We run fluid power courses for colleges and build our own classroom equipment. We need a hydraulic excavator arm training rig: a reduced digger arm that slews, lifts, reaches and curls its bucket, on a wheeled cabinet with its own power unit and controls. Students drive it by hand, or let a control program that they wrote run the cycle of dig, lift, slew, dump and return. They stand on the side away from the sand tray and lean on the controls.

The rig works indoors, several hours a day, with sand and oil about. Students also practise changing directional valves, so these must fit the ISO 4401-03 pattern that our classrooms stock. If the power fails or someone presses stop, the laden arm must stay up, and nothing may restart until it is told to. The bucket must not strike the cabinet, whatever a beginner does.

| Need | Target or limit |
|---|---|
| Yearly volume | 40 |
| Build cost aim | 90,000 yuan |
| Payload in the bucket, at any reach | 5 kg |
| Reach from the slew axis | at least 1,500 mm |
| Lowest digging level | 600 mm above the floor or lower |
| Slew | 180 degrees at 18 degrees a second |
| Footprint without the arm | 1,850 x 1,150 mm |
| Mass, filled | 450 kg |
| Height of the controls | 700 to 1,000 mm |
| Leaning load on the controls | 300 N |
| Supply | 380 V three-phase, 16 A five-pin plug to IEC 60309, at most 2,150 W |
| Pump pressure | at most 80 bar |
| Gaps round the slewing base | closed, or 25 mm for fingers (ISO 13854) |

## Design

**What five kilograms asks of the arm**

The worst lift is the full bucket at full reach. I expect the arm with its cylinders to weigh about 27 kg, centred some 0.75 m from the boom's foot. That gives 27 x 9.81 x 0.75 = 200 N m, and the payload adds 5 x 9.81 x 1.6 = 78 N m. The boom must therefore lift about 280 N m. The other cases are a slew that stalls against the bucket, and one cylinder forcing oil out of another whose line is shut.

**One cabinet, with the arm in its middle**

A separate power pack would make the cabinet lighter, but it leaves hoses on the classroom floor and takes away ballast. I put everything into one cabinet, 750 x 1,600 mm and 870 high. An arm at one end would leave one long bay where oil and switchgear meet. In the middle, it leaves the power unit on one side and the switchgear on the other, behind a sheet partition. It digs over one long side, and the console hangs on the other.

The castors can trail inward to 293 mm from the slew axis. The cabinet alone, about 230 kg, resists tipping with 230 x 0.293 = 67 kg m. The payload at 1.74 m and the arm ask for about 23.

**Half a turn without dragging hoses**

A cylinder on a lever runs out of torque well before 180 degrees. An orbital motor of 100 ml gives about 28 N m at its 20 bar reliefs. Starting some 40 kg m² to 18 degrees a second in a quarter of a second takes 50 N m, so direct drive is too weak. It would also creep round at 3 rpm, where such motors run unevenly. A pinion of 18 teeth on a slewing ring of 90, module 3, gives 5 to 1: about 133 N m after the gears' losses, with the motor at 15 rpm.

If the valves stood in the cabinet, six arm lines would cross the slew. I put them on the turntable's tail. Only pressure, return and the two slew lines then cross, through a four-way rotary union. Two cables hang through its hollow spindle and twist 90 degrees each way.

**Three cylinders and a four-bar**

The pump works at 63 bar. A 32 mm bore gives 5,070 N. Its lever about the boom's foot is 121 mm at the lower end of travel, 129 near level and 79 at the top: 615, 655 and 400 N m. A 25 mm bore would lift the load too, but at about 45 bar, which leaves little for digging.

Stick and bucket have 25 mm bores, 3,090 N each. The stick gets at least 180 N m pushing and 120 pulling, against about 50 needed. The bucket turns on the stick's nose, driven through two rockers and a push link, which give it 131 degrees from a stroke of 140 mm. Its weakest end still has about 60 N m pulling, against about 10.

Forced oil may reach an estimated 160 bar, so I size barrels for 240. The 35/25 tube then sees a hoop stress of about 74 MPa. At 160 bar the 12 mm eye bushes carry 7,850 / (12 x 16) = 41 MPa, against the 50 they are sold for. At full length the 14 mm stick rod buckles at about 11.9 kN, 1.5 times its forced load.

**A light arm that also takes a sideways shove**

Castings would need patterns that 40 rigs cannot pay for. Boom and stick are welded boxes of 3 mm S355, cut by laser and rolled at the bends. The boom is 60 mm wide and about 100 deep at its knee. Its tip must open into a fork for the stick, and there the box loses its stiffness. Two strips and a bulkhead carry it on between the fork plates as far as the stick's swing allows. Pins are C45, 16 mm at both ends of the boom and of its cylinder and 12 elsewhere, in self-lubricating bronze bushes, so sand finds no grease.

**Oil that sets its own limits**

Proportional valves would give finer control, but the cost aim rules them out. I use four solenoid valves with hand-set throttles. A beginner can open a throttle fully, so a fixed orifice sits under each valve. The slew's 0.8 mm hole passes about 2.3 L/min: 2.3 / (0.1 x 5) = 4.6 rpm, or under 30 degrees a second. All four orifices together pass about 8 L/min, and the 8 ml pump at 1,420 rpm gives 11.4. That takes 11.4 x 63 / 600 = 1.2 kW of oil power, so a 1.5 kW motor drives it.

Counterbalance valves hold the three arm cylinders when the spools centre. The slew has no brake; its valve's closed centre holds it.

**Keeping the bucket off the cabinet**

Shorter strokes would protect the lids, but then the bucket could not dig low. Instead, one switch sees that the arm is within 22 degrees of square, and another that the boom stands at least 22 degrees above level. Unless one is made, only "boom up" has current. This is wired past the students' controller.

**Tube, sheet and drilling jigs**

At 40 a year nothing earns a die. The frame is sawn 40 x 2 square tube, welded, then drilled from templates so that weld distortion does not move the holes. Skins are 1 to 2 mm sheet, folded where they need stiffness. Console, tank and switchgear plate have 10 mm holes for M6 screws and so float 2 mm each way. Both seats of the slewing ring are ground after welding. Cylinders are turned from stock bar and tube, with cast iron glands and pistons.

**Lines, wiring and controls**

Steel pipes run along the boom between junction blocks, and hoses bridge the joints. The console slopes 15 degrees and carries standard 22 mm devices. A selector chooses between its buttons and the students' program, which must time stick and bucket, as these have no switches. The console's stop button works a safety relay that drops the motor and all coils; only the start button resets it.

**Building and servicing**

The power unit is built on its tank and lowered in from above. The slew drive follows as one unit on its deck, then turntable, bracket, arm and hoses. The tank's top unscrews for cleaning, and the valves stand in the open.

**Check against the brief**

- Volume: met; no piece needs a die or mould.
- Cost: not costed; it needs quotes for the bought parts. Hand throttles, laser-cut welded arms and cylinders made from stock serve it.
- Payload: met by calculation at both ends of each cylinder's travel.
- Reach: met, about 1,740 mm.
- Digging level: met; the teeth reach to about 230 mm above the floor.
- Slew: met, 180 degrees; 18 degrees a second takes 1.5 L/min.
- Footprint: met, 1,671 x 1,006 mm with castors trailing outward.
- Mass: estimated at 308 kg plus 30 kg of oil. A sum by pieces comes nearer 353 dry, so it must be weighed; both stay under 450.
- Controls: met, the row is about 815 mm high. The leaning load is to be tested.
- Supply: met by calculation, through a five-pin 16 A inlet to IEC 60309. With a plain pump motor, at 79%, full load would be 1.5 / 0.79 + 0.24 = 2.14 kW, and the 24 V supply's own losses would take it past the limit: at 90% efficiency it draws 0.24 / 0.9 = 0.27, which makes 2.17 kW. The pump motor is therefore a dearer one of class IE3, at 85.3%: 1.5 / 0.853 + 0.27 = 2.03 kW.
- Pump pressure: met, 63 bar with the relief valve at 70. Shut-in cylinder lines can go higher.
- Several hours a day: not shown. The orifices can pass 8 x 63 / 600 = 0.84 kW, which ends as heat, and there is no cooler; the oil's temperature must be worked out.
- Valve pattern: met, ISO 4401-03. The centre matters too: A and B to tank for the arm, closed for the slew, or the load may not hold. The buyer must say which centres the classrooms stock.
- Holding and restart: to be tested. The slew may creep on a sloping floor, since motors leak; if it does, it needs a brake.
- Bucket against cabinet: to be tested; I expect 25 mm of clearance. The valves' hand pins bypass both switches, so they must be capped.
- Finger gaps: met by calculation. Sheet guards close the gears to 4 mm. On a hub 92 mm high, hoses under the turntable would pass an estimated 16 to 23 mm above the lids, and one would have only about 8 mm over one of the slew's end switches. Hub and union spindle are therefore 30 mm taller, which makes 8 + 30 = 38 mm there and 16 + 30 = 46 mm above the lids, and lets a hose sag a little. The magnet that works these switches hangs on a 30 mm spacer and passes 31 mm above them, within their range of 40. A whole hand needs more room than a finger, so hands must stay out while the pump runs; whether that rule will do, or a skirt is needed, is still to be asked of the buyer.

The weak spot is the boom's fork. With reliefs at 30 bar, a slew that stalls against the bucket would put an estimated 285 MPa on its worst notch, in S355. A margin of 355 / 285 = 1.25 is too thin for a part that holds up the load, so the slew's reliefs stop at 20 bar. That makes 285 x 20 / 30 = 190 MPa, and still leaves 133 N m to slew with. The estimate needs a strain test. It leaves out blows and fatigue at the welds, which must be worked out before release.

design.py (build123d, millimetres) builds the pieces and their assembly, and ends with product, the parts list, where each made piece names the folder of its shop programs. Its other words: bodies: what moves as one, the first standing still; joins: how the copies of a body hold; joints: a tree, each at 0 in the pose drawn; after: joints that move first; holds_by: the pair that keeps a setting, or hand, or load; stops: copies that meet at the end of a range; loops: pins that close a linkage; couples: gears, screws, belts and cables; cables: drawn only; order: each copy with the way it comes from, and how far; show: about six seconds of the product at work; yearly: how many are made in a year; spec: the ratings, loads, sizes and flows of such a product; drives: what moves each axis; tools: tool points with their payload. Part 1 of 6:

FILE: design.py
"""Hydraulic excavator arm training rig: slew, boom, stick and bucket on a castor cabinet with a side console."""

from collections import defaultdict, namedtuple
from functools import cache
from math import acos, asin, atan2, cos, degrees, dist, pi, radians, sin, sqrt, tan

from build123d import *


# A hole made in a jig. pitch: it is tapped to depth; blind: the drill goes on and leaves its point; sink: across the countersink; seat: a counterbore.
Bore = namedtuple("Bore", "at along d depth pitch blind sink seat", defaults=(0, False, 0, False))
XP, XN, YP, YN, UP, DOWN = (1, 0, 0), (-1, 0, 0), (0, 1, 0), (0, -1, 0), (0, 0, 1), (0, 0, -1)
SIDES = (-1, 1)
PITCH = {3: 0.5, 4: 0.7, 5: 0.8, 6: 1.0, 8: 1.25, 10: 1.5, 12: 1.75}  # ISO metric coarse
FINE = 1.5  # pitch of all oil ports and glands
CLEAR = {3: 3.4, 4: 4.5, 5: 5.5, 6: 6.6, 8: 9.0, 10: 11.0, 12: 13.5}  # ISO 273 medium
LEAD_IN = 0.5
RUNNING, PIN_PLAY, PRESS = 0.05, 0.08, 0.04  # a pressed bush closes by 0.03, which leaves its pin 0.05
RIVET_NUTS = {5: (7, 10, 13), 6: (9, 12, 15.5)}  # countersunk: body, head, length
FLOAT_HOLE, LARGE_WASHER = 10, (6.4, 17, 3)  # M6 with thick DIN 7349 washers: console, tank and backplate float 2 each way on the welded frame
ROOT_GAP = 0.06  # under a weld on a rolled face

# ---- Cabinet: x across, y along, the slew axis at the origin ----
CAB_W, CAB_L, TOP = 750, 1600, 870
SKIN, LID_T = 1.5, 2
THIN = 1  # floor and partition
TUBE, TUBE_WALL, TUBE_R = 40, 2, 4  # frame of square tube
SLEEVE_D, SLEEVE_HOLE = 14.8, 15  # keeps a bolt from crushing the tube
CASTOR_H, WHEEL_D, PAD_T = 128, 100, 10
FRAME_LOW, FRAME_HIGH = CASTOR_H + PAD_T, TOP - LID_T
FRAME_H = FRAME_HIGH - FRAME_LOW
RAIL_X, END_Y = (CAB_W - TUBE) / 2 - SKIN, (CAB_L - TUBE) / 2 - SKIN
RAIL_L, CROSS_L, BAY_L = 2 * (END_Y - SKIN) + TUBE, 2 * RAIL_X - TUBE, 2 * END_Y - TUBE
SILL_Z, HEADER_Z = FRAME_LOW + TUBE, 622  # lower and upper edge of the door opening
OPENING_H, POST_L = HEADER_Z - SILL_Z, FRAME_H - 2 * TUBE
POST_Z, DOOR_Z = (FRAME_LOW + FRAME_HIGH) / 2, (SILL_Z + HEADER_Z) / 2
HANGER_L = FRAME_HIGH - HEADER_Z - 2 * TUBE
HANGER_Z = HEADER_Z + TUBE + HANGER_L / 2
WELL_L, LID_SCREW_IN = 400, 35
LID_L = (CAB_L - WELL_L) / 2
LID_Y, LID_SCREW_Y = (WELL_L + LID_L) / 2, LID_L / 2 - LID_SCREW_IN
BEARER_Y, DECK_Z = 170, 760  # the deck's bearers and their top
HANGER_YS, CONSOLE_SCREW_PITCH = (-550, -BEARER_Y, BEARER_Y, 550), 80
TANK_Y, FLOOR_BEARER_PITCH, TANK_SCREW_X = 500, 384, 220
FLOOR_BEARER_YS = (TANK_Y - FLOOR_BEARER_PITCH / 2, TANK_Y + FLOOR_BEARER_PITCH / 2)
UPRIGHT_X, UPRIGHT_L, BACKPLATE_T, BACKPLATE_SCREW_PITCH = 80, 420, 2, 360
PAD_L, PAD_W, CASTOR_HOLES = 110, 90, (60, 80)  # castor plate, holes 80 x 60
PAD_X, PAD_Y = RAIL_X + TUBE / 2 - PAD_W / 2, END_Y + TUBE / 2 - PAD_L / 2
FLOOR_LAP, MULLION_W, MULLION_T = 15, 50, 5
RETURN = TUBE + SKIN
END_PANEL_LINE = [(-CAB_W / 2, RETURN), (-CAB_W / 2, 0, SKIN), (CAB_W / 2, 0, SKIN), (CAB_W / 2, RETURN)]
INLET_X, INLET_Z, INLET_D = -298, 268, 32.5
MAINS_X, MAINS_HOLE, MAINS_SCREW_PITCH = 260, 44, 60  # IEC 60309 inlet, 16 A, in the far end
VENT_L, VENT_W, VENT_PITCH, VENT_ZS = 120, 6, (150, 20), (240, 560)  # the switchgear's bay breathes through the far end
BACK_VENT = (-500, 520)  # the motor's air enters at the back and leaves through the deck
PARTITION_Y, PARTITION_GAP = WELL_L / 2 + TUBE, 2  # keeps the oil from the switchgear
PARTITION_GLANDS, PARTITION_GROMMET, PARTITION_HOLE = {"motor": (190, 205), "coils": (230, 330), "sockets": (275, 330)}, (285, 235), 32
LOOM_Y, LOOM_Z, LOOM_D = 360, 730, 50  # way from the cabinet into the console
DOOR_GAP, DOOR_DEPTH, DOOR_MEET = 2, 15, 3
HINGE_Y, HINGE_OUT, HINGE_H, HINGE_RISE = BAY_L / 2 - DOOR_GAP / 2, 4.5, 70, 115
HINGE_SCREW_IN, HINGE_SCREW_PITCH = END_Y - HINGE_Y, 44
DOOR_W, DOOR_H = BAY_L / 2 - DOOR_GAP - DOOR_MEET, OPENING_H - 2 * DOOR_GAP
DOOR_Y = DOOR_MEET + DOOR_W / 2
HINGE_SCREW_RISES = [a * HINGE_RISE + b * HINGE_SCREW_PITCH / 2 for a in SIDES for b in SIDES]
LOCK_Y, LOCK_DROP, LOCK_D = 55, 20, 19  # cam lock M19 x 1
LAP_W, LAP_REACH = 50, 40  # a strip on the near door lies behind the far one, and stands past the mullion as its pull

# ---- Console: x outward and z up from its upper back edge ----
CONSOLE_L, CONSOLE_W, CONSOLE_H, CONSOLE_SLOPE = 1230, 214, 224, 15
CONSOLE_GAP, CONSOLE_Z, CONSOLE_PAD = 3, 848, (50, 196)
CONSOLE_DROP = CONSOLE_W * tan(radians(CONSOLE_SLOPE))
HOOD_LINE = [(CONSOLE_W, -CONSOLE_H), (CONSOLE_W, -CONSOLE_DROP, SKIN), (0, 0)]
TRAY_LINE = [(0, -2), (0, -CONSOLE_H, SKIN), (CONSOLE_W - SKIN, -CONSOLE_H)]
SHELL_L = CONSOLE_L - 2 * SKIN
PANEL = Location((0, 0, 0), (0, CONSOLE_SLOPE, 0))  # the sloping top: x down the slope
WINDOW_X, WINDOW_W, WINDOW_L, FACE_GAP, FACE_T = 113, 154, 1150, 1.5, 2
LEDGE_T, LEDGE_IN, LEDGE_OUT = 3, 11, 12
FACE_SCREWS = [(WINDOW_X + a * (WINDOW_W / 2 - 6.5), y) for a in SIDES for y in (-565, 0, 565)]
ROW_X, ROW_START, ROW_PITCH, BUTTON_HOLE = 125, -395, 48, 22.3  # IEC 60947-5-1, 22 mm
ROW = ["Lamp lens", "Selector knob", "Green cap", "Red cap"] + 4 * ["Green cap", "Green cap", "Red cap"]
ROW_YS, STOP_Y = [ROW_START + k * ROW_PITCH for k in range(len(ROW))], 375
START_Y = ROW_YS[ROW.index("Green cap")]
BREAKER_Y, BREAKER_CUT, BREAKER_SCREW_PITCH = -488, (82, 74), 88
BREAKER_COVER = (58, 76)  # it stands between the frame's two ramps
PILOT_Y, PILOT_CUT, PILOT_LENS, PILOT_L = -425, (27, 11), (25, 10), 22  # the flat lamp
PORT_Y, PORT_CUT, PORT_SCREW_PITCH = 512, (22, 40), 58

# ---- Power unit ---- from the middle of the tank's feet; 40 litres
TANK_W, TANK_L, TANK_H, TANK_T, TANK_CLEAR, TANK_FOOT, TANK_LAND = 520, 340, 240, 2.5, 10, 40, 5
TANK_SHELL_LINE = [(-TANK_W / 2, TANK_H), (-TANK_W / 2, TANK_CLEAR, TANK_T), (TANK_W / 2, TANK_CLEAR, TANK_T), (TANK_W / 2, TANK_H)]
TANK_END_LINE = [(TANK_L / 2 - TANK_T, TANK_H), (TANK_L / 2 - TANK_T, 0, TANK_T), (TANK_L / 2 + TANK_FOOT, 0)]
TANK_TOP_T, BAFFLE_X, BAFFLE_H, BAFFLE_NOTCH = 8, 60, 170, 40
TANK_BOSS_D, TANK_BOSS_H, TANK_BOSS_BORE = 28, 12, 12
LEVEL_Y, LEVEL_Z, LEVEL_PITCH, DRAIN_AT = 60, 165, 76, (-90, 34)  # level glass, centres 76
TANK_BOSSES = [(LEVEL_Y, LEVEL_Z + s * LEVEL_PITCH / 2) for s in SIDES] + [DRAIN_AT]
MOTOR_AT, MOTOR_FEET, MOTOR_AXIS, MOUNT_H = (-90, -60), (125, 140), 90, 20  # IEC 90L
MOTOR_FACE, PUMP_L, PUMP_HALF, PUMP_BOLTS = 125, 115, 45, 90
MOTOR_SHAFT, PUMP_SHAFT, PUMP_KEY, PUMP_ROTOR = 30, 12.7, 3.2, 44
SUCTION_AT, SUCTION_TURN, RETURN_AT, FILLER_AT, LEAK_AT = (-115, 115), 25, (180, 105), (-205, 115), (160, 40)
LEAK_PIPE_D, LEAK_PIPE_WALL, LEAK_PIPE_L = 20, 2, 180  # the pump's drain ends 60 under the lowest oil level
FILTER_HOLE, FILTER_SCREW_PITCH, FILTER_H, FILLER_D = 52, 84, 48, 24
TANK_TOP_W, TANK_TOP_L = TANK_W + 4 * TANK_LAND, TANK_L + 2 * TANK_LAND
RIM_T, RIM_OPENING, RIM_SCREW_IN = 6, (474, 294), 10  # the top is screwed to this rim, so that the tank can be cleaned inside
GASKET_T, GASKET_SQUEEZED = 2, 1.6

# ---- Slew drive
DECK_W, DECK_L, DECK_T, DECK_BOLT_X = 664, 396, 10, 290
DECK_TOP = DECK_Z + DECK_T
WELL_WALL_LINE = [(-DECK_W / 2, 0), (-DECK_W / 2, -DECK_L / 2, SKIN), (DECK_W / 2, -DECK_L / 2, SKIN), (DECK_W / 2, 0)]
AIR_WINDOWS, WINDOW_R, DECK_EYE = [(s * 276, 0, 80, 2 * BEARER_Y - TUBE) for s in SIDES], 25, 84
SEAT_CUT, RING_SEAT_D = 0.5, 200  # both seats of the slewing ring are ground after welding, flat within 0.1
RING_SEAT = DECK_TOP - SEAT_CUT
LEAD_D, LEAD_GLAND_AT = 4, (96, -145)  # the lead of each switch; those of the end switches drop through M12 glands beside the bearers
MODULE, RING_TEETH, PINION_TEETH, BACKLASH, ROOT_R = 3, 90, 18, 0.3, 1.5
PINION_X = -MODULE * (RING_TEETH + PINION_TEETH) / 2
RACE_H, RACE_STEP, RACE_BORE, BALL_CIRCLE, INNER_PCD, OUTER_PCD, RING_BOLTS = 35, 5, 130, 196, 160, 234, 12
RING_TOP = RING_SEAT + RACE_STEP + RACE_H
SLEW_PILOT, SLEW_BOLT_PITCH, SLEW_FLANGE_T, SLEW_SHAFT, KEY_W, KEY_TOP = 82.5, 106.4, 13, 25, 8, 15.8  # SAE A flange; DIN 6885 key
PINION_W, PINION_Z, RETAINER_D, RETAINER_T = 36, DECK_TOP + 4, 36, 4
# Two like halves of sheet shut in ring gear, pinion, stops and sector switch; no gap to the hub, the deck or each other is over 4
GUARD_T, GUARD_IN, GUARD_H, GUARD_BACK, GUARD_NOSE, GUARD_GAP = 1.5, 382, 72, -199, -1, 4
GUARD_LINE, GUARD_SCREWS = [(-230, 0), (GUARD_BACK, 0, GUARD_T), (GUARD_BACK, GUARD_H, GUARD_T), (GUARD_NOSE, GUARD_H)], [(-219, s * 150) for s in SIDES]
FLANGE_D, FLANGE_T, TAB_REACH, TAB_TURN = 260, 12 - SEAT_CUT, 168, -17  # the flange's tab meets the stops, and covers the sector switch
DIG_SECTOR = 22  # degrees to each side of square, in which the bucket clears the cabinet however low it goes
HUB_D, HUB_BORE, HUB_PILOT, HUB_PILOT_H, HUB_PCD, HUB_EDGE = 140, 90, 100, 5, 120, 2
HUB_SCREW_TURNS = (31, 51, 109, 168)  # to each side: between the notches, and all behind the bracket's foot
NOTCH_W, NOTCH_DEPTH = 36, 45  # in the hub's top, for oil and cables; a 24 socket passes
# Rotary union on the slew axis: its housing hangs under the deck, its spindle's head turns in the hub. z from the deck's underside
UNION_D, UNION_H, UNION_FLANGE_D, UNION_FLANGE_T, UNION_PCD, UNION_FACE = 96, 110, 128, 10, 112, 46
SPINDLE_D, SPINDLE_BORE, HEAD_D, HEAD_Z, HEAD_H, HEAD_FACE = 60, 30, 80, 138, 46, 37
HEAD_PORTS = {"P": 140, "T": 78, "A": -78, "B": -140}  # degrees on the turret; each keeps a wall of 5 or more to its neighbours, the cables and the driver
HEAD_PORT_Z = 156  # 27 under the turntable, which leaves a spanner room at the swivel nuts
HEAD_BENT, HEAD_TAIL = "TAB", 9  # these lines have bent hose ends, which point so many degrees upward
CHANNEL_W, CHANNEL_Z, CHANNEL_CABLE_Z, SPINDLE_BEND = 28, 164, 175, 44  # the cables enter at 0 degrees, and turn down by this radius
UNION_PORTS = {"P": (-100, -92), "T": (-58, -72), "A": (28, -32), "B": (-16, -52)}  # degrees on the frame, and z
DRIVER_D, DRIVER_L, DRIVER_Z, DRIVER_PLAY = 10, 40, 152, 0.4  # a pin in the hub turns the spindle, so that no hose does
STOP_R, STOP_D, BUFFER_D, BUFFER_H, STOP_SEAT_D = 158, 25, 30, 20, 16
STOP_SEAT_Z, STOP_WASHER = RING_TOP - 2 - DECK_TOP, (8.4, 24, 2)  # ISO 7093 M8
SENSOR_AT, SENSOR_TOP, SENSOR_GAP, SENSOR_D, SENSOR_L = (93, -154), 876, 2, 12, 55  # proximity switch M12 x 1
MAGNET_D, MAGNET_H, MAGNET_STUD, MAGNET_DROP = 20, 6, 6, 30  # on a spacer under the turntable; it passes 31 above the end switches, where ISO 13854 asks 25 for a finger

# ---- Turret: x toward the bucket, z up from TURRET_Z ----
SLEW, SLEW_RANGE = 20, 180
TURRET_Z = TOP + 30  # this leaves fingers room between the turret's hoses and all that stands still below them
TABLE_FRONT, TABLE_BACK, TABLE_W, TABLE_T, TABLE_Z, TABLE_CORNER = 228, -303, 296, 12, 55, (46, 34)
HUB_L = TURRET_Z + TABLE_Z - TABLE_T - RING_TOP - FLANGE_T
FOOT_X, FOOT_L, FOOT_W, FOOT_T, FOOT_BOLTS = 145, 166, 140, 12, (136, 112)
CHEEK_T, CHEEK_GAP, CHEEK_Z = 8, 62, TABLE_Z + FOOT_T
CHEEK_LINE = [(68, CHEEK_Z), (222, CHEEK_Z), (222, 201, 25), (68, 470, 47)]
WEB_X, WEB_Z, WEB_H, CHEEK_BOSS_D = 78, 205, 100, 30
BOOM_FOOT, BOOM_RAM_FOOT = (125, 306), (195, 196)
FLAG_L, FLAG_T, FLAG_R, FLAG_TURN = 42, 4, (14, 8), -58
FORK_AT, FORK_TURN, FORK_L, FORK_W, FORK_SLOT, FORK_T, FORK_SCREW_PITCH = (153, 262), 33, 70, 38, (19, 38), 6, 22
CLIP_T, CLIP_W, CLIP_REACH, CABLE_D = 2, 15, 21, 13  # rubber-lined clips under the turntable hold its two cables above the slew switches
CLIPS = {"tail": ((-235, 161), -15), "side": ((44, 141), -17), "coils": ((126, 66), -85), "sockets": ((144, -7), 180)}  # place and heading
SOCKET_BOX_AT, SOCKET_BOX_PITCH, SOCKET_PITCH, SOCKET_H = (150, 115), 56, 22, (24, 32)  # sockets for plug-in sensors, on the far cheek
BOOM_SWITCH, BOOM_HIGH = (42, 250), 13
HEEL_CAM_R, HEEL_CAM_SPAN = 50, 50  # the heel plates' tail, which covers that switch

# ---- Manifold, from the middle of its underside ----
MANIFOLD_X, MANIFOLD_W, MANIFOLD_L, MANIFOLD_H = -210, 90, 290, 85
P_GALLERY, T_GALLERY, GALLERY_D = (18, 43), (-26, 20), 16.5
VALVE_X, STATIONS, RELIEF_AT, RELIEF_SCREWS = 10, (55, 0, -55, -110), (5, 115), (56, 40)  # bucket, stick, boom, slew
VALVE_SCREWS = [(-20.25, -15.5), (20.25, -16.25), (20.25, 16.25), (-20.25, 15.5)]  # ISO 4401-03
VALVE_PORTS = {"P": (1.25, -10.4), "T": (1.25, 10.4), "A": (-7.55, 0), "B": (9.95, 0)}  # ISO 4401-03: T, B, P, A clockwise on the manifold
A_LEVEL, B_LEVEL, WAY_D, RETURN_WAY, FEED_Y = 26, 67, 6.5, (7.5, 74), -82.5
FEED_TURN, FEED_WINDOW = 120, (-214, -72, 112, 88)  # the feed elbows pass through the turntable, with room for a spanner
TEST_PORT_Y = -27.5  # plugged, in the back
# An orifice in each valve's P port limits its axis however the throttles are set: the slew to 27 degrees a second, the boom's rod to 61 mm a second, the others to 75
ORIFICES, ORIFICE_L = {"bucket": 0.7, "stick": 0.7, "boom": 0.8, "slew": 0.8}, 8
MANIFOLD_SCREWS = [(x, y) for x in (-5, 34) for y in (-132, 27.5)]
SANDWICH_H, VALVE_W, VALVE_H, VALVE_CLAMP, COIL_Z = 45, 46, 52, 37, 26
GAUGE_LEAN, GAUGE_D = 35, 60
BOX_W, BOX_DEPTH, BOX_WALL, BOX_LID_T, BOX_Z, BOX_POST_PITCH = 100, 50, 4, 3, 108, 86  # the coils' terminal box, on the far end
BOX_SCREWS, BOX_INLET = [(s * 25, -36) for s in SIDES], (-22, 26)  # an entry in its side: up from its middle, and out from the manifold
BOX_OUTLETS = [(26, 15), (5, 15), (26, 36), (5, 36)]  # in each side, one for each valve
BOX_TIERS, BOX_ROW_L = ((30, 30), (16, 42)), 62  # its two-level terminals: width and height of each level
COIL_LEAD_D, LEAD_BEND, LEAD_PITCH = 6, 22, 6.2  # two cores in a round sheath, which the plug's gland grips
STAY_LINE = [(-MANIFOLD_W / 2, 56), (-MANIFOLD_W / 2, 135, 4), (-116, 135, 4), (-116, 178)]  # it holds the top of the grey cable's loop, behind the coils
STAY_Y, STAY_W, STAY_T, STAY_SCREW_ZS, STAY_CLIP_Z, STAY_SLOPE = -27.5, 20, 3, (64, 78), 170, 25

# ---- Oil fittings: ISO 8434-1 light series, 24 degree cone ----
Fitting = namedtuple("Fitting", "thread hexagon nut tube ferrule hose bore")
DN6, DN10, DN12 = Fitting(14, 19, 17, 9, 17, 14, 6), Fitting(18, 24, 22, 12, 21, 17, 10), Fitting(22, 27, 27, 15, 25, 20, 13)
STUD_L, PORT_L = 12, 14  # ISO 9974 stud ends, each with its captive seal, and the thread of their ports
HEX_H, CONE_L, NUT_L, FERRULE_L, CRIMP = 8, 9, 16, 37, 0.4
ADAPTER_L, LONG_ADAPTER_L, THROTTLE_L, EXTENSION_L = 14, 34, 38, 36  # from the port's face to the swivel nut
HOSE_END_L, BEND_RISE, BEND_REACH, ELBOW_RISE, ELBOW_REACH = 61, 48, 68, 26, 17
PIPE_D, PIPE_WALL, PIPE_BEND, UNION_L, PIPE_SEAT = 10, 1.5, 30, 42, 16

# ---- Arm. Each link lies in XY, with its first pin at the origin, x toward the next pin, and z across ----
Joint = namedtuple("Joint", "pin stud thread tail bush flange bush_l head head_h")  # stud: the pin's thread; thread: that of the cylinder's rod
BIG, SMALL = Joint(16, 10, 12, 18, 20, 26, 16, 21, 6), Joint(12, 8, 10, 14, 16, 20, 10, 16, 5)
STUD_PITCH, PIN_RELIEF, PIN_SEAT = 1.25, 2, 4  # of all threads on pins and rods; the seat under a pin's head is pressed in
BUSH_FLANGE, BUSH_EDGE, SIDE_PLAY = 1.5, 0.3, 0.5
PLATE, EAR_T = 3, 5
STICK_W = 40
FORK_GAP = STICK_W + 2 * (BUSH_FLANGE + SIDE_PLAY)
BOOM_IN = FORK_GAP + 2 * EAR_T
BOOM_W = BOOM_IN + 2 * PLATE

BOOM_L, BOOM_ANGLE = 1040, 9.2
BACK_LINE = [(922, 92), (436, 355, 257), (146, 136)]
BELLY_LINE = [(184, 77), (467, 229, 220), (897, 41)]
TANG_L, TIP_R, TIP_HALF, HEEL_R, HEEL_HALF, HEEL_BOSS_D = 30, 21, 24.5, 25, 31, 32
# Two strips and the bulkhead carry the box on between the tip's forks, as far as the stick's swing allows, against a side load on the bucket
TIP_STRIP_L, BACK_STRIP_OUT, BELLY_STRIP_OUT = 92, 55, 82  # they lie against the inside of back and belly, and stand so far out of the box
BOOM_LUG, LUG_T, LUG_R, LUG_FEET, DOUBLER_D, DOUBLER_T = (509, 154), 6, 21, ((588, 184), (428, 205)), 40, 8
STICK_RAM_FOOT = (654, 278)
BOOM_EAR = [(0, 0, 14), (-42, -21, 0), (-46, -45, 0), (19, -45, 0)]  # along the boom's back
EAR_BACKING = (-56, 32)  # from and to: a plate inside the box takes the ears' moment to the sides
BLOCK_L, SIDE_BLOCK_H, SIDE_BLOCK_T, SIDE_SCREW_DROP = 30, 40, 24, 13.5
SIDE_PIPE = [(202, 128), (482, 283), (840, 103)]  # block, bend, block
TOP_BLOCK_W, TOP_BLOCK_H, TOP_BORE_Z, TOP_PIPE_PITCH, BLOCK_SCREW_SEAT, BLOCK_COUNTERBORE = 55, 34, 19, 28, 17, 10.5
FOOT_BLOCK_X, KNEE_BLOCK_TURN, KNEE_BLOCK_WEDGE = 164, 7, 8

STICK_L, STICK_ANGLE = 380, -79.4
STICK_TAIL, BUCKET_RAM_FOOT, ROCKER_PIVOT = (-108, 42), (-38, 95), (321, 0)
NOSE_R, STICK_END = 17, 360
STICK_LINE = [(STICK_L + NOSE_R, -16.5, 15), (STICK_L + NOSE_R, 15.5, 15), (-126, 76, 25), (-126, 26, 15), (0, -30, 40)]
STICK_BACK_FROM, STICK_BELLY_FROM = -95, -45
STICK_EAR = [(0, 0, 14), (-48, -19, 0), (-48, -40, 0), (14, -40, 0)]
PIVOT_BOSS_D, NOSE_BOSS_D, TAIL_BOSS_D = 30, 24, 22

BUCKET_W, BUCKET_ANGLE, BUCKET_EAR_PIN = 150, 20, (62, -44)  # its floor lies along x
BUCKET_LINE = [(-131, -185), (104, -185, 69), (27, -20, 6), (2, -37.5)]
BUCKET_EAR = [(0, 0, 16), (6, -42, 0), (48, -80, 0), (*BUCKET_EAR_PIN, 13)]
TOOTH_W, TOOTH_PITCH, TEETH = 16, 32, 5
TOOTH_LINE = [(-49, 5), (-12, 0), (-6, 0), (-2, PLATE, 6), (14, PLATE), (14, 9), (2, 15), (-49, 8)]  # from the lip's lower edge
LIP_BAR_W, LIP_BAR_T = 30, 6  # inside the bucket, behind the teeth
BUCKET_BOX = 58  # down the bucket's back: a plate closes its top corner to a torque tube, which takes the ears' moment to the sides
ROCKER_L, ROCKER_W, ROCKER_RISE, ROCKER_R = 87, 14, 12, 12
LINK_L, LINK_R, LINK_SLOT, LINK_SLOT_R = 66, 12, 18, 4

# ---- Cylinders ---- z from the foot pin toward the rod eye, ports toward +x
Tube = namedtuple("Tube", "bore od rod gland eye_w ball shank joint")
HEAVY, LIGHT = Tube(32, 45, 18, 36, 25, 36, 20, BIG), Tube(25, 35, 14, 28, 16, 26, 15, SMALL)
Ram = namedtuple("Ram", "tube barrel closed stroke")
BOOM_RAM, STICK_RAM, BUCKET_RAM = Ram(HEAVY, 364, 470, 160), Ram(LIGHT, 324, 372, 200), Ram(LIGHT, 264, 300, 140)
SHOULDER, BARREL_FROM, BASE_FLOOR, BEVEL = 20, 32, 36, 1.5
BASE_PORT, ROD_PORT, PORT_BOSS_D, PORT_BOSS_H, PORT_HOLE = 48, 44, 22, 13, 5
PORT_FLARE = (3, 6)  # wide and high: the boss blends into the barrel
GLAND_L, GLAND_FLANGE, GLAND_THREAD, RELIEF_W, SPANNER_HOLE = 36, 4, 16, 3, 3
GLAND_RING, ROD_SEAL, WIPER = (4.5, 4.15, 1.6), (18, 5, 3), (30, 4, 3)  # grooves: from, width, depth
BACKUP_T, SCARF_ANGLE, SCARF_GAP = 1.4, 30, 0.1  # an angle-cut PTFE back-up ring shuts the gap on the air side of the gland's O-ring
PISTON_L, PISTON_NOSE, PISTON_PLAY, NOSE_STEP = 24, 12, 0.4, 5
WIPER_MOUTH, WIPER_H = 2.5, 5.5  # ISO 6195 type C: the land before the groove is so much wider than the rod, and the lip stands out through it
PISTON_SEAL, WEAR_BAND, STUB_RING = (5, 3.2, 3.75), (13, 8, 1.5), (-10, 2, 1.2)
SEAL_CAP_T, ENERGISER_CORD = 1.5, 2.65  # ISO 7425-1: a hard polyurethane ring on an O-ring, which bridges a gap of 0.25 a side to 250 bar
STUB_OUT, EYE_REACH, EYE_STUD = 16, 35, 15
ROD_LEAD, BORE_LEAD = (0.6, 2), (0.35, 0.6)  # deep and long: the seals' lead-in on the rod's shoulder, and the O-ring's in the piston
STUB_L = STUB_OUT + PISTON_L + PISTON_NOSE
OIL_BAR, RELIEF_BAR = 63, 70  # the pump cuts its flow; the relief valve opens
# Each lock is a double counterbalance valve. It holds the laden arm (25 bar), lets it sink no faster than oil comes in, and is the port relief of both lines
PORT_RELIEF_BAR, PILOT_RATIO, THROTTLE_BLEED = 100, 4.5, 0.4  # a bleed hole in each throttle keeps the way to the relief open
FORCED_BAR = 160  # the most that one cylinder can force on another, whose throttle is screwed shut
LOCKED_BAR = 240  # barrels and pipes are built for half as much again

# ---- Switchgear ---- on EN 60715 top-hat rail
DIN_L, DIN_W, DIN_H, DIN_RISE, DIN_SCREW_PITCH = 340, 35, 7.5, 95, 320
CLINCH_HOLE, MAINS_DEPTH = 5.4, 30
STUD_FLANGE, STUD_FLANGE_D, LUG_REACH, STAR_WASHER = 1.5, 14, 22, (6.4, 11, 0.7)  # earth studs M6 x 12, their flange the contact face
EARTHS = {"Backplate": (60, -180), "Floor": (215, 730), "Console tray": (100, 250), "Faceplate": (72, 330), "Lid": (290, 40), "Door": (DOOR_W / 2 - 70, 0), "Tank top": (60, 60), "Deck": (120, 115)}


# ======== Plane geometry ========

def polar(r, angle, origin=(0, 0)):
    return (origin[0] + r * cos(radians(angle)), origin[1] + r * sin(radians(angle)))


def heading(a, b):
    return degrees(atan2(b[1] - a[1], b[0] - a[0]))


def carried(point, origin, angle):
    """A link's point in the frame in which that link stands at origin, turned by angle."""
    return polar(dist(point[:2], (0, 0)), heading((0, 0), point) + angle, origin)


def opposite(a, b, c):
    """The angle between the sides a and b of a triangle."""
    return degrees(acos((a * a + b * b - c * c) / (2 * a * b)))


def middle(a, b):
    return ((a[0] + b[0]) / 2, (a[1] + b[1]) / 2)


def at_x(a, b, x):
    return (x, a[1] + (b[1] - a[1]) * (x - a[0]) / (b[0] - a[0]))


def crossing(a, a_angle, b, b_angle):
    return polar(dist(a, b) * sin(radians(b_angle - heading(a, b))) / sin(radians(b_angle - a_angle)), a_angle, a)


def turn_at(a, b, c):
    """Degrees that the way a, b, c turns to the left at b."""
    return (heading(b, c) - heading(a, b) + 180) % 360 - 180


def bolt_circle(pcd, count, start=0, centre=(0, 0)):
    return [polar(pcd / 2, start + 360 * k / count, centre) for k in range(count)]


def bolt_square(w, l, centre=(0, 0)):
    return [(centre[0] + a * w / 2, centre[1] + b * l / 2) for a in SIDES for b in SIDES]


# ======== Sketches and features ========

STANDING = (Align.CENTER, Align.CENTER, Align.MIN)
HANGING = (Align.CENTER, Align.CENTER, Align.MAX)


def banded(runs):
    """A face bounded by straight runs, with a tangent arc from each to the next."""
    with BuildSketch() as sketch:
        with BuildLine():
            for (start, end), (following, _) in zip(runs, runs[1:] + runs[:1]):
                Line(start, end)
                if dist(end, following) > 1e-6:
                    TangentArc(end, following, tangent=Vector(end) - Vector(start))
        make_face()
    return sketch.sketch


def rounded(corners):
    """A polygon of corners (x, y) or (x, y, radius)."""
    ring = list(zip(corners[-1:] + corners[:-1], corners, corners[1:] + corners[:1]))
    back = [b[2] * tan(radians(abs(turn_at(a, b, c))) / 2) if len(b) > 2 else 0 for a, b, c in ring]
    return banded([(polar(t, heading(b, c), b), polar(u, heading(c, b), c)) for (_, b, c), t, u in zip(ring, back, back[1:] + back[:1])])


def hull(circles):
    """A taut band round circles (x, y, radius), anticlockwise."""
    runs = []
    for a, b in zip(circles, circles[1:] + circles[:1]):
        outward = heading(a, b) - degrees(acos((a[2] - b[2]) / dist(a[:2], b[:2])))
        runs.append((polar(a[2], outward, a), polar(b[2], outward, b)))
    return banded(runs)


def sector(r, first, last):
    """A slice of a disc, anticlockwise from the first angle to the last."""
    with BuildSketch() as sketch:
        with BuildLine():
            Polyline(polar(r, last), (0, 0), polar(r, first))
            CenterArc((0, 0), r, first, last - first)
        make_face()
    return sketch.sketch


def faces_of(line, t):
    """Right and left face of a strip t thick that lies left of line, whose corners are (x, y, inside radius)."""
    right, left = [line[0]], [polar(t, heading(*line[:2]) + 90, line[0])]
    for a, b, c in zip(line, line[1:], line[2:]):
        turn = turn_at(a, b, c)
        right.append((*b[:2], b[2] + t * (turn > 0)))
        left.append((*polar(t / cos(radians(turn / 2)), heading(a, b) + turn / 2 + 90, b), b[2] + t * (turn < 0)))
    return right + [line[-1]], left + [polar(t, heading(*line[-2:]) + 90, line[-1])]


def strip(line, t):
    """The section of a bent strip."""
    right, left = faces_of(line, t)
    return rounded(right + left[::-1])


def half_section(corners):
    """Corners (r, z), to be revolved about z."""
    return Plane.XZ * rounded(corners)


def sleeve_section(bore, od, z0, z1, edge=LEAD_IN):
    r, q = bore / 2, od / 2
    return half_section([(r + edge, z0), (q - edge, z0), (q, z0 + edge), (q, z1 - edge), (q - edge, z1), (r + edge, z1), (r, z1 - edge), (r, z0 + edge)])


def gear_outline(teeth, backlash=0):
    """Involute teeth of 20 degrees, the first on +x."""
    pitch_r = MODULE * teeth / 2
    base, root, tip = pitch_r * cos(radians(20)), pitch_r - 1.25 * MODULE, pitch_r + MODULE
    involute = lambda r: tan(acos(base / r)) - acos(base / r)
    half = lambda r: degrees((pi * MODULE / 2 - backlash) / (2 * pitch_r) + involute(pitch_r) - involute(max(r, base)))
    radii, step = [max(base, root) + (tip - max(base, root)) * (k / 4) ** 1.5 for k in range(5)], 360 / teeth
    with BuildLine(mode=Mode.PRIVATE) as tooth:
        for side in SIDES:
            Spline([polar(r, side * half(r)) for r in radii])
            if root < base:
                Line(polar(root, side * half(root)), polar(base, side * half(root)))
        ThreePointArc(polar(tip, -half(tip)), polar(tip, 0), polar(tip, half(tip)))
        ThreePointArc(polar(root, half(root)), polar(root, step / 2), polar(root, step - half(root)))
    return Face(Wire([edge.rotate(Axis.Z, k * step) for k in range(teeth) for edge in tooth.edges()]))


def hole_section(b):
    """Mouth, wall, the tap's run-out and the drill's point."""
    r, core, floor = b.d / 2, (b.d - b.pitch) / 2, b.depth + 2 * b.pitch
    mouth = [(0, 0), (b.sink / 2, 0), (r, b.sink / 2 - r)] if b.sink else [(0, 0), (r, 0)]
    runout = [(core, b.depth), (core, floor)] if b.pitch else []
    return mouth + [(r, b.depth)] + (runout + [(0, floor + core / tan(radians(59)))] if b.blind else [(0, b.depth)])


@cache
def hole_shape(b):
    return Solid.revolve(half_section(hole_section(b)).face(), 360, Axis.Z)


def drill(bores):
    """Cuts jig holes into the part that is being built."""
    if bores:
        add([hole_shape(b._replace(at=0, along=0)).moved(Location(Plane(b.at, z_dir=b.along))) for b in bores], mode=Mode.SUBTRACT)


def pierce(points, d):
    """Round holes in the sketch that is being built."""
    with Locations(*points):
        Circle(d / 2, mode=Mode.SUBTRACT)


def tapped(points, d, t, pitch=None):
    """Threads through a plate that lies from z = 0 to t."""
    return [Bore((x, y, t), DOWN, d, t, pitch or PITCH[d]) for x, y in points]


def through(points, d, t):
    """Drilled or reamed holes in such a plate."""
    return [Bore((x, y, t), DOWN, d, t) for x, y in points]


def plate(outline, t, bores=()):
    with BuildPart() as part:
        extrude(outline, t, dir=UP)
        drill(bores)
    return part.part


def sleeve(bore, od, length, edge=LEAD_IN):
    with BuildPart() as part:
        revolve(sleeve_section(bore, od, 0, length, edge), Axis.Z)
    return part.part


def hexagon(flats, z0, z1):
    """A hexagon with chamfered corners, to be added to a part."""
    corner, edge = flats / sqrt(3), flats * 0.045
    with BuildPart() as part:
        with BuildSketch(Plane.XY.offset(z0)):
            RegularPolygon(corner, 6)
        extrude(amount=z1 - z0)
        revolve(half_section([(0, z0), (flats / 2 - 0.1, z0), (corner + 0.1, z0 + edge), (corner + 0.1, z1 - edge), (flats / 2 - 0.1, z1), (0, z1)]), Axis.Z, mode=Mode.INTERSECT)
    return part.part


def rod(d, z0, z1, at=(0, 0), mode=Mode.ADD):
    """A cylinder along z in the part that is being built."""
    with Locations((*at, z0)):
        Cylinder(d / 2, z1 - z0, align=STANDING, mode=mode)


def block(w, l, z0, z1, at=(0, 0), r=0, mode=Mode.ADD):
    """A prism along z, its upright edges rounded, in the part that is being built."""
    corners = [(at[0] + a * w / 2, at[1] + b * l / 2, r) for a, b in ((-1, -1), (1, -1), (1, 1), (-1, 1))]
    extrude(Pos(0, 0, z0) * rounded(corners), z1 - z0, dir=UP, mode=mode)


def pipe(d, start, along, length, mode=Mode.ADD):
    """A cylinder in any direction in the part that is being built."""
    with Locations(Plane(start, z_dir=along)):
        Cylinder(d / 2, length, align=STANDING, mode=mode)


# ======== Cabinet frame ========

def nut_seat(at, along, d):
    """The hole for a rivet nut in a tube's wall."""
    body, head, _ = RIVET_NUTS[d]
    return Bore(at, along, body, TUBE_WALL, sink=head)


TOP_RAIL_BORES = [nut_seat((0, a * LID_Y + b * LID_SCREW_Y, TUBE / 2), DOWN, 5) for a in SIDES for b in SIDES]
HINGE_POST_BORES = [nut_seat((TUBE / 2, 0, DOOR_Z - POST_Z + rise), XN, 5) for rise in HINGE_SCREW_RISES]
HANGER_BORES = [nut_seat((TUBE / 2, 0, s * CONSOLE_SCREW_PITCH / 2), XN, 6) for s in SIDES]
UPRIGHT_BORES = [nut_seat((TUBE / 2, 0, s * BACKPLATE_SCREW_PITCH / 2), XN, 6) for s in SIDES]
TANK_BEARER_BORES = [nut_seat((s * TANK_SCREW_X, 0, TUBE / 2), DOWN, 6) for s in SIDES]
DECK_BEARER_BORES = [Bore((s * DECK_BOLT_X, 0, TUBE / 2), DOWN, SLEEVE_HOLE, TUBE) for s in SIDES]
CASTOR_PAD_BORES = tapped(bolt_square(*CASTOR_HOLES), 8, PAD_T)


def square_tube(end_face, length, bores=()):
    with BuildPart() as part:
        with BuildSketch(end_face):
            RectangleRounded(TUBE, TUBE, TUBE_R)
            RectangleRounded(TUBE - 2 * TUBE_WALL, TUBE - 2 * TUBE_WALL, TUBE_R - TUBE_WALL, mode=Mode.SUBTRACT)
        extrude(amount=length / 2, both=True)
        drill(bores)
    return part.part


def make_bottom_rail():
    return square_tube(Plane.XZ, RAIL_L)


def make_top_rail():
    return square_tube(Plane.XZ, RAIL_L, TOP_RAIL_BORES)


def make_header_rail():
    return square_tube(Plane.XZ, BAY_L)


def make_cross_member():
    return square_tube(Plane.YZ, CROSS_L)


def make_tank_bearer():
    return square_tube(Plane.YZ, CROSS_L, TANK_BEARER_BORES)


def make_deck_bearer():
    return square_tube(Plane.YZ, CROSS_L, DECK_BEARER_BORES)


def make_bearer_sleeve():
    return sleeve(CLEAR[8], SLEEVE_D, TUBE, BUSH_EDGE)


def make_corner_post():
    return square_tube(Plane.XY, POST_L)


def make_hinge_post():
    return square_tube(Plane.XY, POST_L, HINGE_POST_BORES)


def make_back_post():
    return square_tube(Plane.XY, OPENING_H)


def make_hanger():
    return square_tube(Plane.XY, HANGER_L, HANGER_BORES)


def make_upright():
    return square_tube(Plane.XY, UPRIGHT_L, UPRIGHT_BORES)


def make_castor_pad():
    with BuildSketch() as outline:
        RectangleRounded(PAD_W, PAD_L, 5)
    return plate(outline.sketch, PAD_T, CASTOR_PAD_BORES)


def make_mullion():
    with BuildSketch() as outline:
        Rectangle(MULLION_W, OPENING_H)
    return plate(outline.sketch, MULLION_T)


# ======== Cabinet skin ========

def make_floor():
    with BuildSketch() as outline:
        Rectangle(CROSS_L + 2 * FLOOR_LAP, BAY_L + 2 * FLOOR_LAP)
        with GridLocations(2 * PAD_X, 2 * PAD_Y, 2, 2):
            RectangleRounded(PAD_W + 2, PAD_L + 2, 6, mode=Mode.SUBTRACT)
    return plate(outline.sketch, THIN)


def make_partition():
    """x as in the cabinet, y up from the ground. It is notched round the rails, and reaches into the far door's pan."""
    half, flange = CAB_W / 2 - SKIN, DOOR_GAP + SKIN + PARTITION_GAP
    with BuildSketch() as outline:
        with Locations((0, POST_Z)):
            Rectangle(2 * half, FRAME_H)
        with Locations(*[(s * RAIL_X, z + TUBE / 2) for s in SIDES for z in (FRAME_LOW, HEADER_Z, FRAME_HIGH - TUBE)]):
            Rectangle(TUBE, TUBE, mode=Mode.SUBTRACT)
        with Locations((half, DOOR_Z)):
            Rectangle(2 * PARTITION_GAP, OPENING_H, mode=Mode.SUBTRACT)
            with GridLocations(0, OPENING_H, 1, 2):
                Rectangle(2 * DOOR_DEPTH, 2 * flange, mode=Mode.SUBTRACT)
        pierce(PARTITION_GLANDS.values(), 20.5)
        pierce([PARTITION_GROMMET], PARTITION_HOLE)
    return plate(outline.sketch, THIN)


def end_panel(hinge_side, holes, vented):
    with BuildPart() as part:
        extrude(strip(END_PANEL_LINE, SKIN), FRAME_H, dir=UP)
        drill([Bore((x, 0, z - FRAME_LOW), YP, d, SKIN) for x, z, d in holes])
        drill([Bore((hinge_side * CAB_W / 2, SKIN + TUBE / 2, DOOR_Z - FRAME_LOW + rise), (-hinge_side, 0, 0), CLEAR[6], SKIN) for rise in HINGE_SCREW_RISES])
        if vented:
            with BuildSketch(Plane.XZ):
                with Locations(*[(0, z - FRAME_LOW) for z in VENT_ZS]), GridLocations(*VENT_PITCH, 3, 5):
                    SlotOverall(VENT_L, VENT_W)
            extrude(amount=-SKIN, mode=Mode.SUBTRACT)
    return part.part


def make_near_panel():
    return end_panel(1, [(INLET_X, INLET_Z, INLET_D)], vented=False)


def make_far_panel():
    screws = [(x, z, CLEAR[4]) for x, z in bolt_square(MAINS_SCREW_PITCH, MAINS_SCREW_PITCH, (-MAINS_X, INLET_Z))]
    return end_panel(-1, [(-MAINS_X, INLET_Z, MAINS_HOLE)] + screws, vented=True)


def make_back_panel():
    with BuildSketch() as outline:
        Rectangle(BAY_L, FRAME_H)
        with Locations((BACK_VENT[0], BACK_VENT[1] - POST_Z)), GridLocations(*VENT_PITCH, 3, 8):
            SlotOverall(VENT_L, VENT_W, mode=Mode.SUBTRACT)
    return plate(outline.sketch, SKIN)


def make_apron():
    with BuildSketch() as outline:
        Rectangle(BAY_L, FRAME_HIGH - HEADER_Z)
        pierce([(y, s * CONSOLE_SCREW_PITCH / 2) for y in HANGER_YS for s in SIDES], FLOAT_HOLE)
        pierce([(LOOM_Y, LOOM_Z - HANGER_Z)], LOOM_D)
    return plate(outline.sketch, SKIN)


def make_sill():
    with BuildSketch() as outline:
        Rectangle(BAY_L, TUBE)
    return plate(outline.sketch, SKIN)


def make_lid():
    with BuildSketch() as outline:
        RectangleRounded(CAB_W, LID_L, 3)
        pierce(bolt_square(2 * RAIL_X, 2 * LID_SCREW_Y), CLEAR[6])
    return plate(outline.sketch, LID_T)


DOOR_CORNER = 2 * SKIN + 0.5  # the flanges stop this short of each corner
DOOR_HINGE_HOLES = [(HINGE_Y - HINGE_SCREW_IN - DOOR_Y, rise) for rise in HINGE_SCREW_RISES]


def door_holes(side):
    """(x, y, d) in a door whose hinges lie toward side; the far one has the lock."""
    return [(side * x, y, CLEAR[5]) for x, y in DOOR_HINGE_HOLES] + [(LOCK_Y - DOOR_Y, LOCK_DROP, LOCK_D + 0.3)] * (side > 0)


def door(side):
    pan = lambda span: strip([(-span / 2, DOOR_DEPTH), (-span / 2, 0, SKIN), (span / 2, 0, SKIN), (span / 2, DOOR_DEPTH)], SKIN)
    with BuildPart() as part:
        extrude(Plane.XZ * pan(DOOR_W), DOOR_H / 2 - DOOR_CORNER, both=True)
        extrude(Plane.YZ * pan(DOOR_H), DOOR_W / 2 - DOOR_CORNER, both=True)
        drill([Bore((x, y, 0), UP, d, SKIN) for x, y, d in door_holes(side)])
    return part.part


def make_near_door():
    return door(-1)


def make_far_door():
    return door(1)


def make_door_lap():
    with BuildSketch() as outline:
        RectangleRounded(LAP_W, DOOR_H - 2 * DOOR_CORNER, 4)
    return plate(outline.sketch, SKIN)


# ======== Console ========

LEDGE_BORES = tapped(FACE_SCREWS, 3, LEDGE_T)
BREAKER_SCREWS = [(ROW_X, BREAKER_Y + s * BREAKER_SCREW_PITCH / 2) for s in SIDES]
PORT_SCREWS = [(ROW_X, PORT_Y + s * PORT_SCREW_PITCH / 2) for s in SIDES]


def make_console_hood():
    with BuildPart() as part:
        extrude(Plane.XZ * strip(HOOD_LINE, SKIN), SHELL_L / 2, both=True)
        with BuildSketch(Plane(PANEL)):
            with Locations((WINDOW_X, 0)):
                RectangleRounded(WINDOW_W, WINDOW_L, 2)
        extrude(amount=-SKIN, mode=Mode.SUBTRACT)
    return part.part


def make_console_tray():
    with BuildPart() as part:
        extrude(Plane.XZ * strip(TRAY_LINE, SKIN), SHELL_L / 2, both=True)
        drill([Bore((0, y, HANGER_Z - CONSOLE_Z + s * CONSOLE_SCREW_PITCH / 2), XP, FLOAT_HOLE, SKIN) for y in HANGER_YS for s in SIDES])
        drill([Bore((0, LOOM_Y, LOOM_Z - CONSOLE_Z), XP, LOOM_D, SKIN)])
    return part.part


def make_console_end():
    return plate(rounded([(0, 0), (0, -CONSOLE_H, 2 * SKIN), (CONSOLE_W, -CONSOLE_H), (CONSOLE_W, -CONSOLE_DROP, 2 * SKIN)]), SKIN)


def make_console_pad():
    with BuildSketch() as outline:
        RectangleRounded(*CONSOLE_PAD, 3)
        pierce([(0, s * CONSOLE_SCREW_PITCH / 2) for s in SIDES], FLOAT_HOLE)
    return plate(outline.sketch, CONSOLE_GAP)


def make_ledge():
    with BuildSketch() as outline:
        with Locations((WINDOW_X, 0)):
            RectangleRounded(WINDOW_W + 2 * LEDGE_OUT, WINDOW_L + 2 * LEDGE_OUT, 4)
            RectangleRounded(WINDOW_W - 2 * LEDGE_IN, WINDOW_L - 2 * LEDGE_IN, 4, mode=Mode.SUBTRACT)
    return plate(outline.sketch, LEDGE_T, LEDGE_BORES)


def make_faceplate():
    with BuildSketch() as outline:
        with Locations((WINDOW_X, 0)):
            RectangleRounded(WINDOW_W - 2 * FACE_GAP, WINDOW_L - 2 * FACE_GAP, 1.5)
        pierce(FACE_SCREWS, CLEAR[3])
        pierce([(ROW_X, y) for y in ROW_YS + [STOP_Y]], BUTTON_HOLE)
        pierce(BREAKER_SCREWS + PORT_SCREWS, CLEAR[4])
        for y, cut in ((BREAKER_Y, BREAKER_CUT), (PILOT_Y, PILOT_CUT), (PORT_Y, PORT_CUT)):
            with Locations((ROW_X, y)):
                RectangleRounded(*cut, 1, mode=Mode.SUBTRACT)
    return plate(outline.sketch, FACE_T)


DIN_SCREWS = bolt_square(DIN_SCREW_PITCH, 2 * DIN_RISE)
BACKPLATE_SCREWS = bolt_square(FLOOR_BEARER_PITCH, BACKPLATE_SCREW_PITCH)
BACKPLATE_BORES = through(DIN_SCREWS, CLINCH_HOLE, BACKPLATE_T)


def make_backplate():
    with BuildSketch() as outline:
        RectangleRounded(FLOOR_BEARER_PITCH + TUBE, BACKPLATE_SCREW_PITCH + TUBE, 5)
        pierce(BACKPLATE_SCREWS, FLOAT_HOLE)
    return plate(outline.sketch, BACKPLATE_T, BACKPLATE_BORES)


# ======== Tank ========

MOUNTS = bolt_square(*MOTOR_FEET, MOTOR_AT)
FILTER_SCREWS = [(x + s * FILTER_SCREW_PITCH / 2, y) for x, y in (SUCTION_AT, RETURN_AT) for s in SIDES]

TANK_TOP_BORES = (tapped(MOUNTS, 8, TANK_TOP_T) + tapped(FILTER_SCREWS, 6, TANK_TOP_T)
                  + tapped([FILLER_AT], FILLER_D, TANK_TOP_T, FINE) + tapped([LEAK_AT], DN6.thread, TANK_TOP_T, FINE))
TANK_BOSS_BORES = tapped([(0, 0)], TANK_BOSS_BORE, TANK_BOSS_H, FINE)
RIM_X, RIM_Y = (span / 2 + RIM_SCREW_IN for span in RIM_OPENING)
RIM_SCREWS = [(k * RIM_X / 2, s * RIM_Y) for k in range(-2, 3) for s in SIDES] + bolt_square(2 * RIM_X, 2 * RIM_Y / 3)
RIM_BORES, TANK_TOP_CLEARANCES = tapped(RIM_SCREWS, 6, RIM_T), through(RIM_SCREWS, CLEAR[6], TANK_TOP_T)


def make_tank_shell():
    with BuildPart() as part:
        extrude(Plane.XZ * strip(TANK_SHELL_LINE, TANK_T), TANK_L / 2 - TANK_T, both=True)
        drill([Bore((TANK_W / 2, y, z), XN, TANK_BOSS_BORE + 2, TANK_T) for y, z in TANK_BOSSES])
    return part.part


def make_tank_end():
    with BuildPart() as part:
        extrude(Plane.YZ * strip(TANK_END_LINE, TANK_T), TANK_W / 2 + TANK_LAND, both=True)
        drill([Bore((s * TANK_SCREW_X, FLOOR_BEARER_PITCH / 2, 0), UP, FLOAT_HOLE, TANK_T) for s in SIDES])
    return part.part


def make_baffle():
    half = TANK_L / 2 - TANK_T
    return plate(rounded([(-half, BAFFLE_NOTCH), (BAFFLE_NOTCH - half, 0), (half - BAFFLE_NOTCH, 0), (half, BAFFLE_NOTCH), (half, BAFFLE_H), (-half, BAFFLE_H)]), TANK_T)


def make_tank_top():
    with BuildSketch() as outline:
        RectangleRounded(TANK_TOP_W, TANK_TOP_L, 5)
        pierce([SUCTION_AT, RETURN_AT], FILTER_HOLE)
    return plate(outline.sketch, TANK_TOP_T, TANK_TOP_BORES + TANK_TOP_CLEARANCES)


def make_tank_boss():
    with BuildPart() as part:
        revolve(half_section([(0, 0), (TANK_BOSS_D / 2, 0), (TANK_BOSS_D / 2, TANK_BOSS_H - LEAD_IN), (TANK_BOSS_D / 2 - LEAD_IN, TANK_BOSS_H), (0, TANK_BOSS_H)]), Axis.Z)
        drill(TANK_BOSS_BORES)
    return part.part


def rim_outline():
    with BuildSketch() as outline:
        RectangleRounded(TANK_TOP_W, TANK_TOP_L, 5)
        RectangleRounded(*RIM_OPENING, 10, mode=Mode.SUBTRACT)
    return outline.sketch


def make_tank_rim():
    return plate(rim_outline(), RIM_T, RIM_BORES)


def make_tank_gasket():
    return plate(rim_outline(), GASKET_T, through(RIM_SCREWS, CLEAR[6], GASKET_T))


def make_leak_pipe():
    with BuildPart() as part:
        rod(LEAK_PIPE_D, 0, LEAK_PIPE_L)
        rod(LEAK_PIPE_D - 2 * LEAK_PIPE_WALL, 0, LEAK_PIPE_L, mode=Mode.SUBTRACT)
    return part.part


# ======== Slew drive and turret ========

DECK_BOLTS = bolt_square(2 * DECK_BOLT_X, 2 * BEARER_Y)
SLEW_BOLTS = [(PINION_X, s * SLEW_BOLT_PITCH / 2) for s in SIDES]
RING_DOWELS, DOWEL_D, DOWEL_PRESS = bolt_circle(INNER_PCD, 2, 180 / RING_BOLTS), 6, 0.02
FLANGE_DOWELS, UNION_SCREWS = bolt_circle(OUTER_PCD, 2, 180 / RING_BOLTS), bolt_circle(UNION_PCD, 4, 45)
STOPS = [polar(STOP_R, TAB_TURN + s * (SLEW_RANGE / 2 + DIG_SECTOR + degrees(asin(BUFFER_D / 2 / STOP_R)))) for s in SIDES]
SECTOR_SWITCH_AT = polar(STOP_R, TAB_TURN)
END_SWITCHES, LEAD_GLANDS = ([(-s * x, -s * y) for s in SIDES] for x, y in (SENSOR_AT, LEAD_GLAND_AT))
DECK_BORES = (tapped(STOPS, 8, DECK_T) + tapped([(s * x, y) for x, y in GUARD_SCREWS for s in SIDES], 5, DECK_T) + through(RING_DOWELS, DOWEL_D - DOWEL_PRESS, DECK_T)
              + tapped(UNION_SCREWS, 6, DECK_T) + tapped(LEAD_GLANDS, 12, DECK_T, FINE))
DECK_CLEARANCES = through(DECK_BOLTS + bolt_circle(INNER_PCD, RING_BOLTS), CLEAR[8], DECK_T) + through(SLEW_BOLTS, CLEAR[12], DECK_T) + through([SECTOR_SWITCH_AT], SENSOR_D + 0.5, DECK_T)
FLANGE_BORES = through(bolt_circle(OUTER_PCD, RING_BOLTS), CLEAR[8], FLANGE_T)
FLANGE_DOWEL_BORES = through(FLANGE_DOWELS, DOWEL_D - DOWEL_PRESS, FLANGE_T)
FOOT_BORES = through(bolt_square(*FOOT_BOLTS), CLEAR[10], FOOT_T)
HUB_BOLTS = [polar(HUB_PCD / 2, s * turn) for turn in HUB_SCREW_TURNS for s in SIDES]
HUB_BORES = [Bore((x, y, HUB_L), DOWN, 8, 16, PITCH[8], True) for x, y in HUB_BOLTS]
DRIVER_BORE = Bore((-HUB_D / 2, 0, DECK_Z + DRIVER_Z - RING_TOP - FLANGE_T), XP, DRIVER_D - DOWEL_PRESS, (HUB_D - HUB_BORE) / 2 + 1)
NOTCH_TURNS = [*HEAD_PORTS.values(), 0]
BRACKET_BOLTS = bolt_square(*FOOT_BOLTS, (FOOT_X, 0))
CLIP_SCREWS = [polar(CLIP_REACH, turn - 90, at) for at, turn in CLIPS.values()]
MAGNET_AT = polar(dist(SENSOR_AT, (0, 0)), heading((0, 0), SENSOR_AT) + SLEW_RANGE / 2)
TURNTABLE_BORES = (tapped(BRACKET_BOLTS, 10, TABLE_T) + through([(MANIFOLD_X + x, y) for x, y in MANIFOLD_SCREWS], CLEAR[8], TABLE_T)
                   + [Bore((x, y, TABLE_T), DOWN, CLEAR[8], TABLE_T, sink=18) for x, y in HUB_BOLTS] + [Bore((x, y, 0), UP, 5, 7, PITCH[5], True) for x, y in CLIP_SCREWS + [MAGNET_AT]])
BRACKET_PINS = [BOOM_FOOT, BOOM_RAM_FOOT]
FLAG_SCREWS = [polar(FLAG_L, FLAG_TURN, pin) for pin in BRACKET_PINS]
FORK_SCREWS = [carried((10, s * FORK_SCREW_PITCH / 2), FORK_AT, FORK_TURN) for s in SIDES]
SOCKET_BOX_SCREWS = [(SOCKET_BOX_AT[0] + s * SOCKET_BOX_PITCH / 2, SOCKET_BOX_AT[1]) for s in SIDES]
NEAR_CHEEK_BORES = through(BRACKET_PINS, BIG.pin, CHEEK_T) + tapped(FLAG_SCREWS, 6, CHEEK_T)
BOOM_SWITCH_AT = polar(*BOOM_SWITCH, BOOM_FOOT)
FAR_CHEEK_BORES = through(BRACKET_PINS, BIG.pin, CHEEK_T) + tapped(FORK_SCREWS, 5, CHEEK_T) + tapped(SOCKET_BOX_SCREWS, 4, CHEEK_T) + tapped([BOOM_SWITCH_AT], SENSOR_D, CHEEK_T, 1)
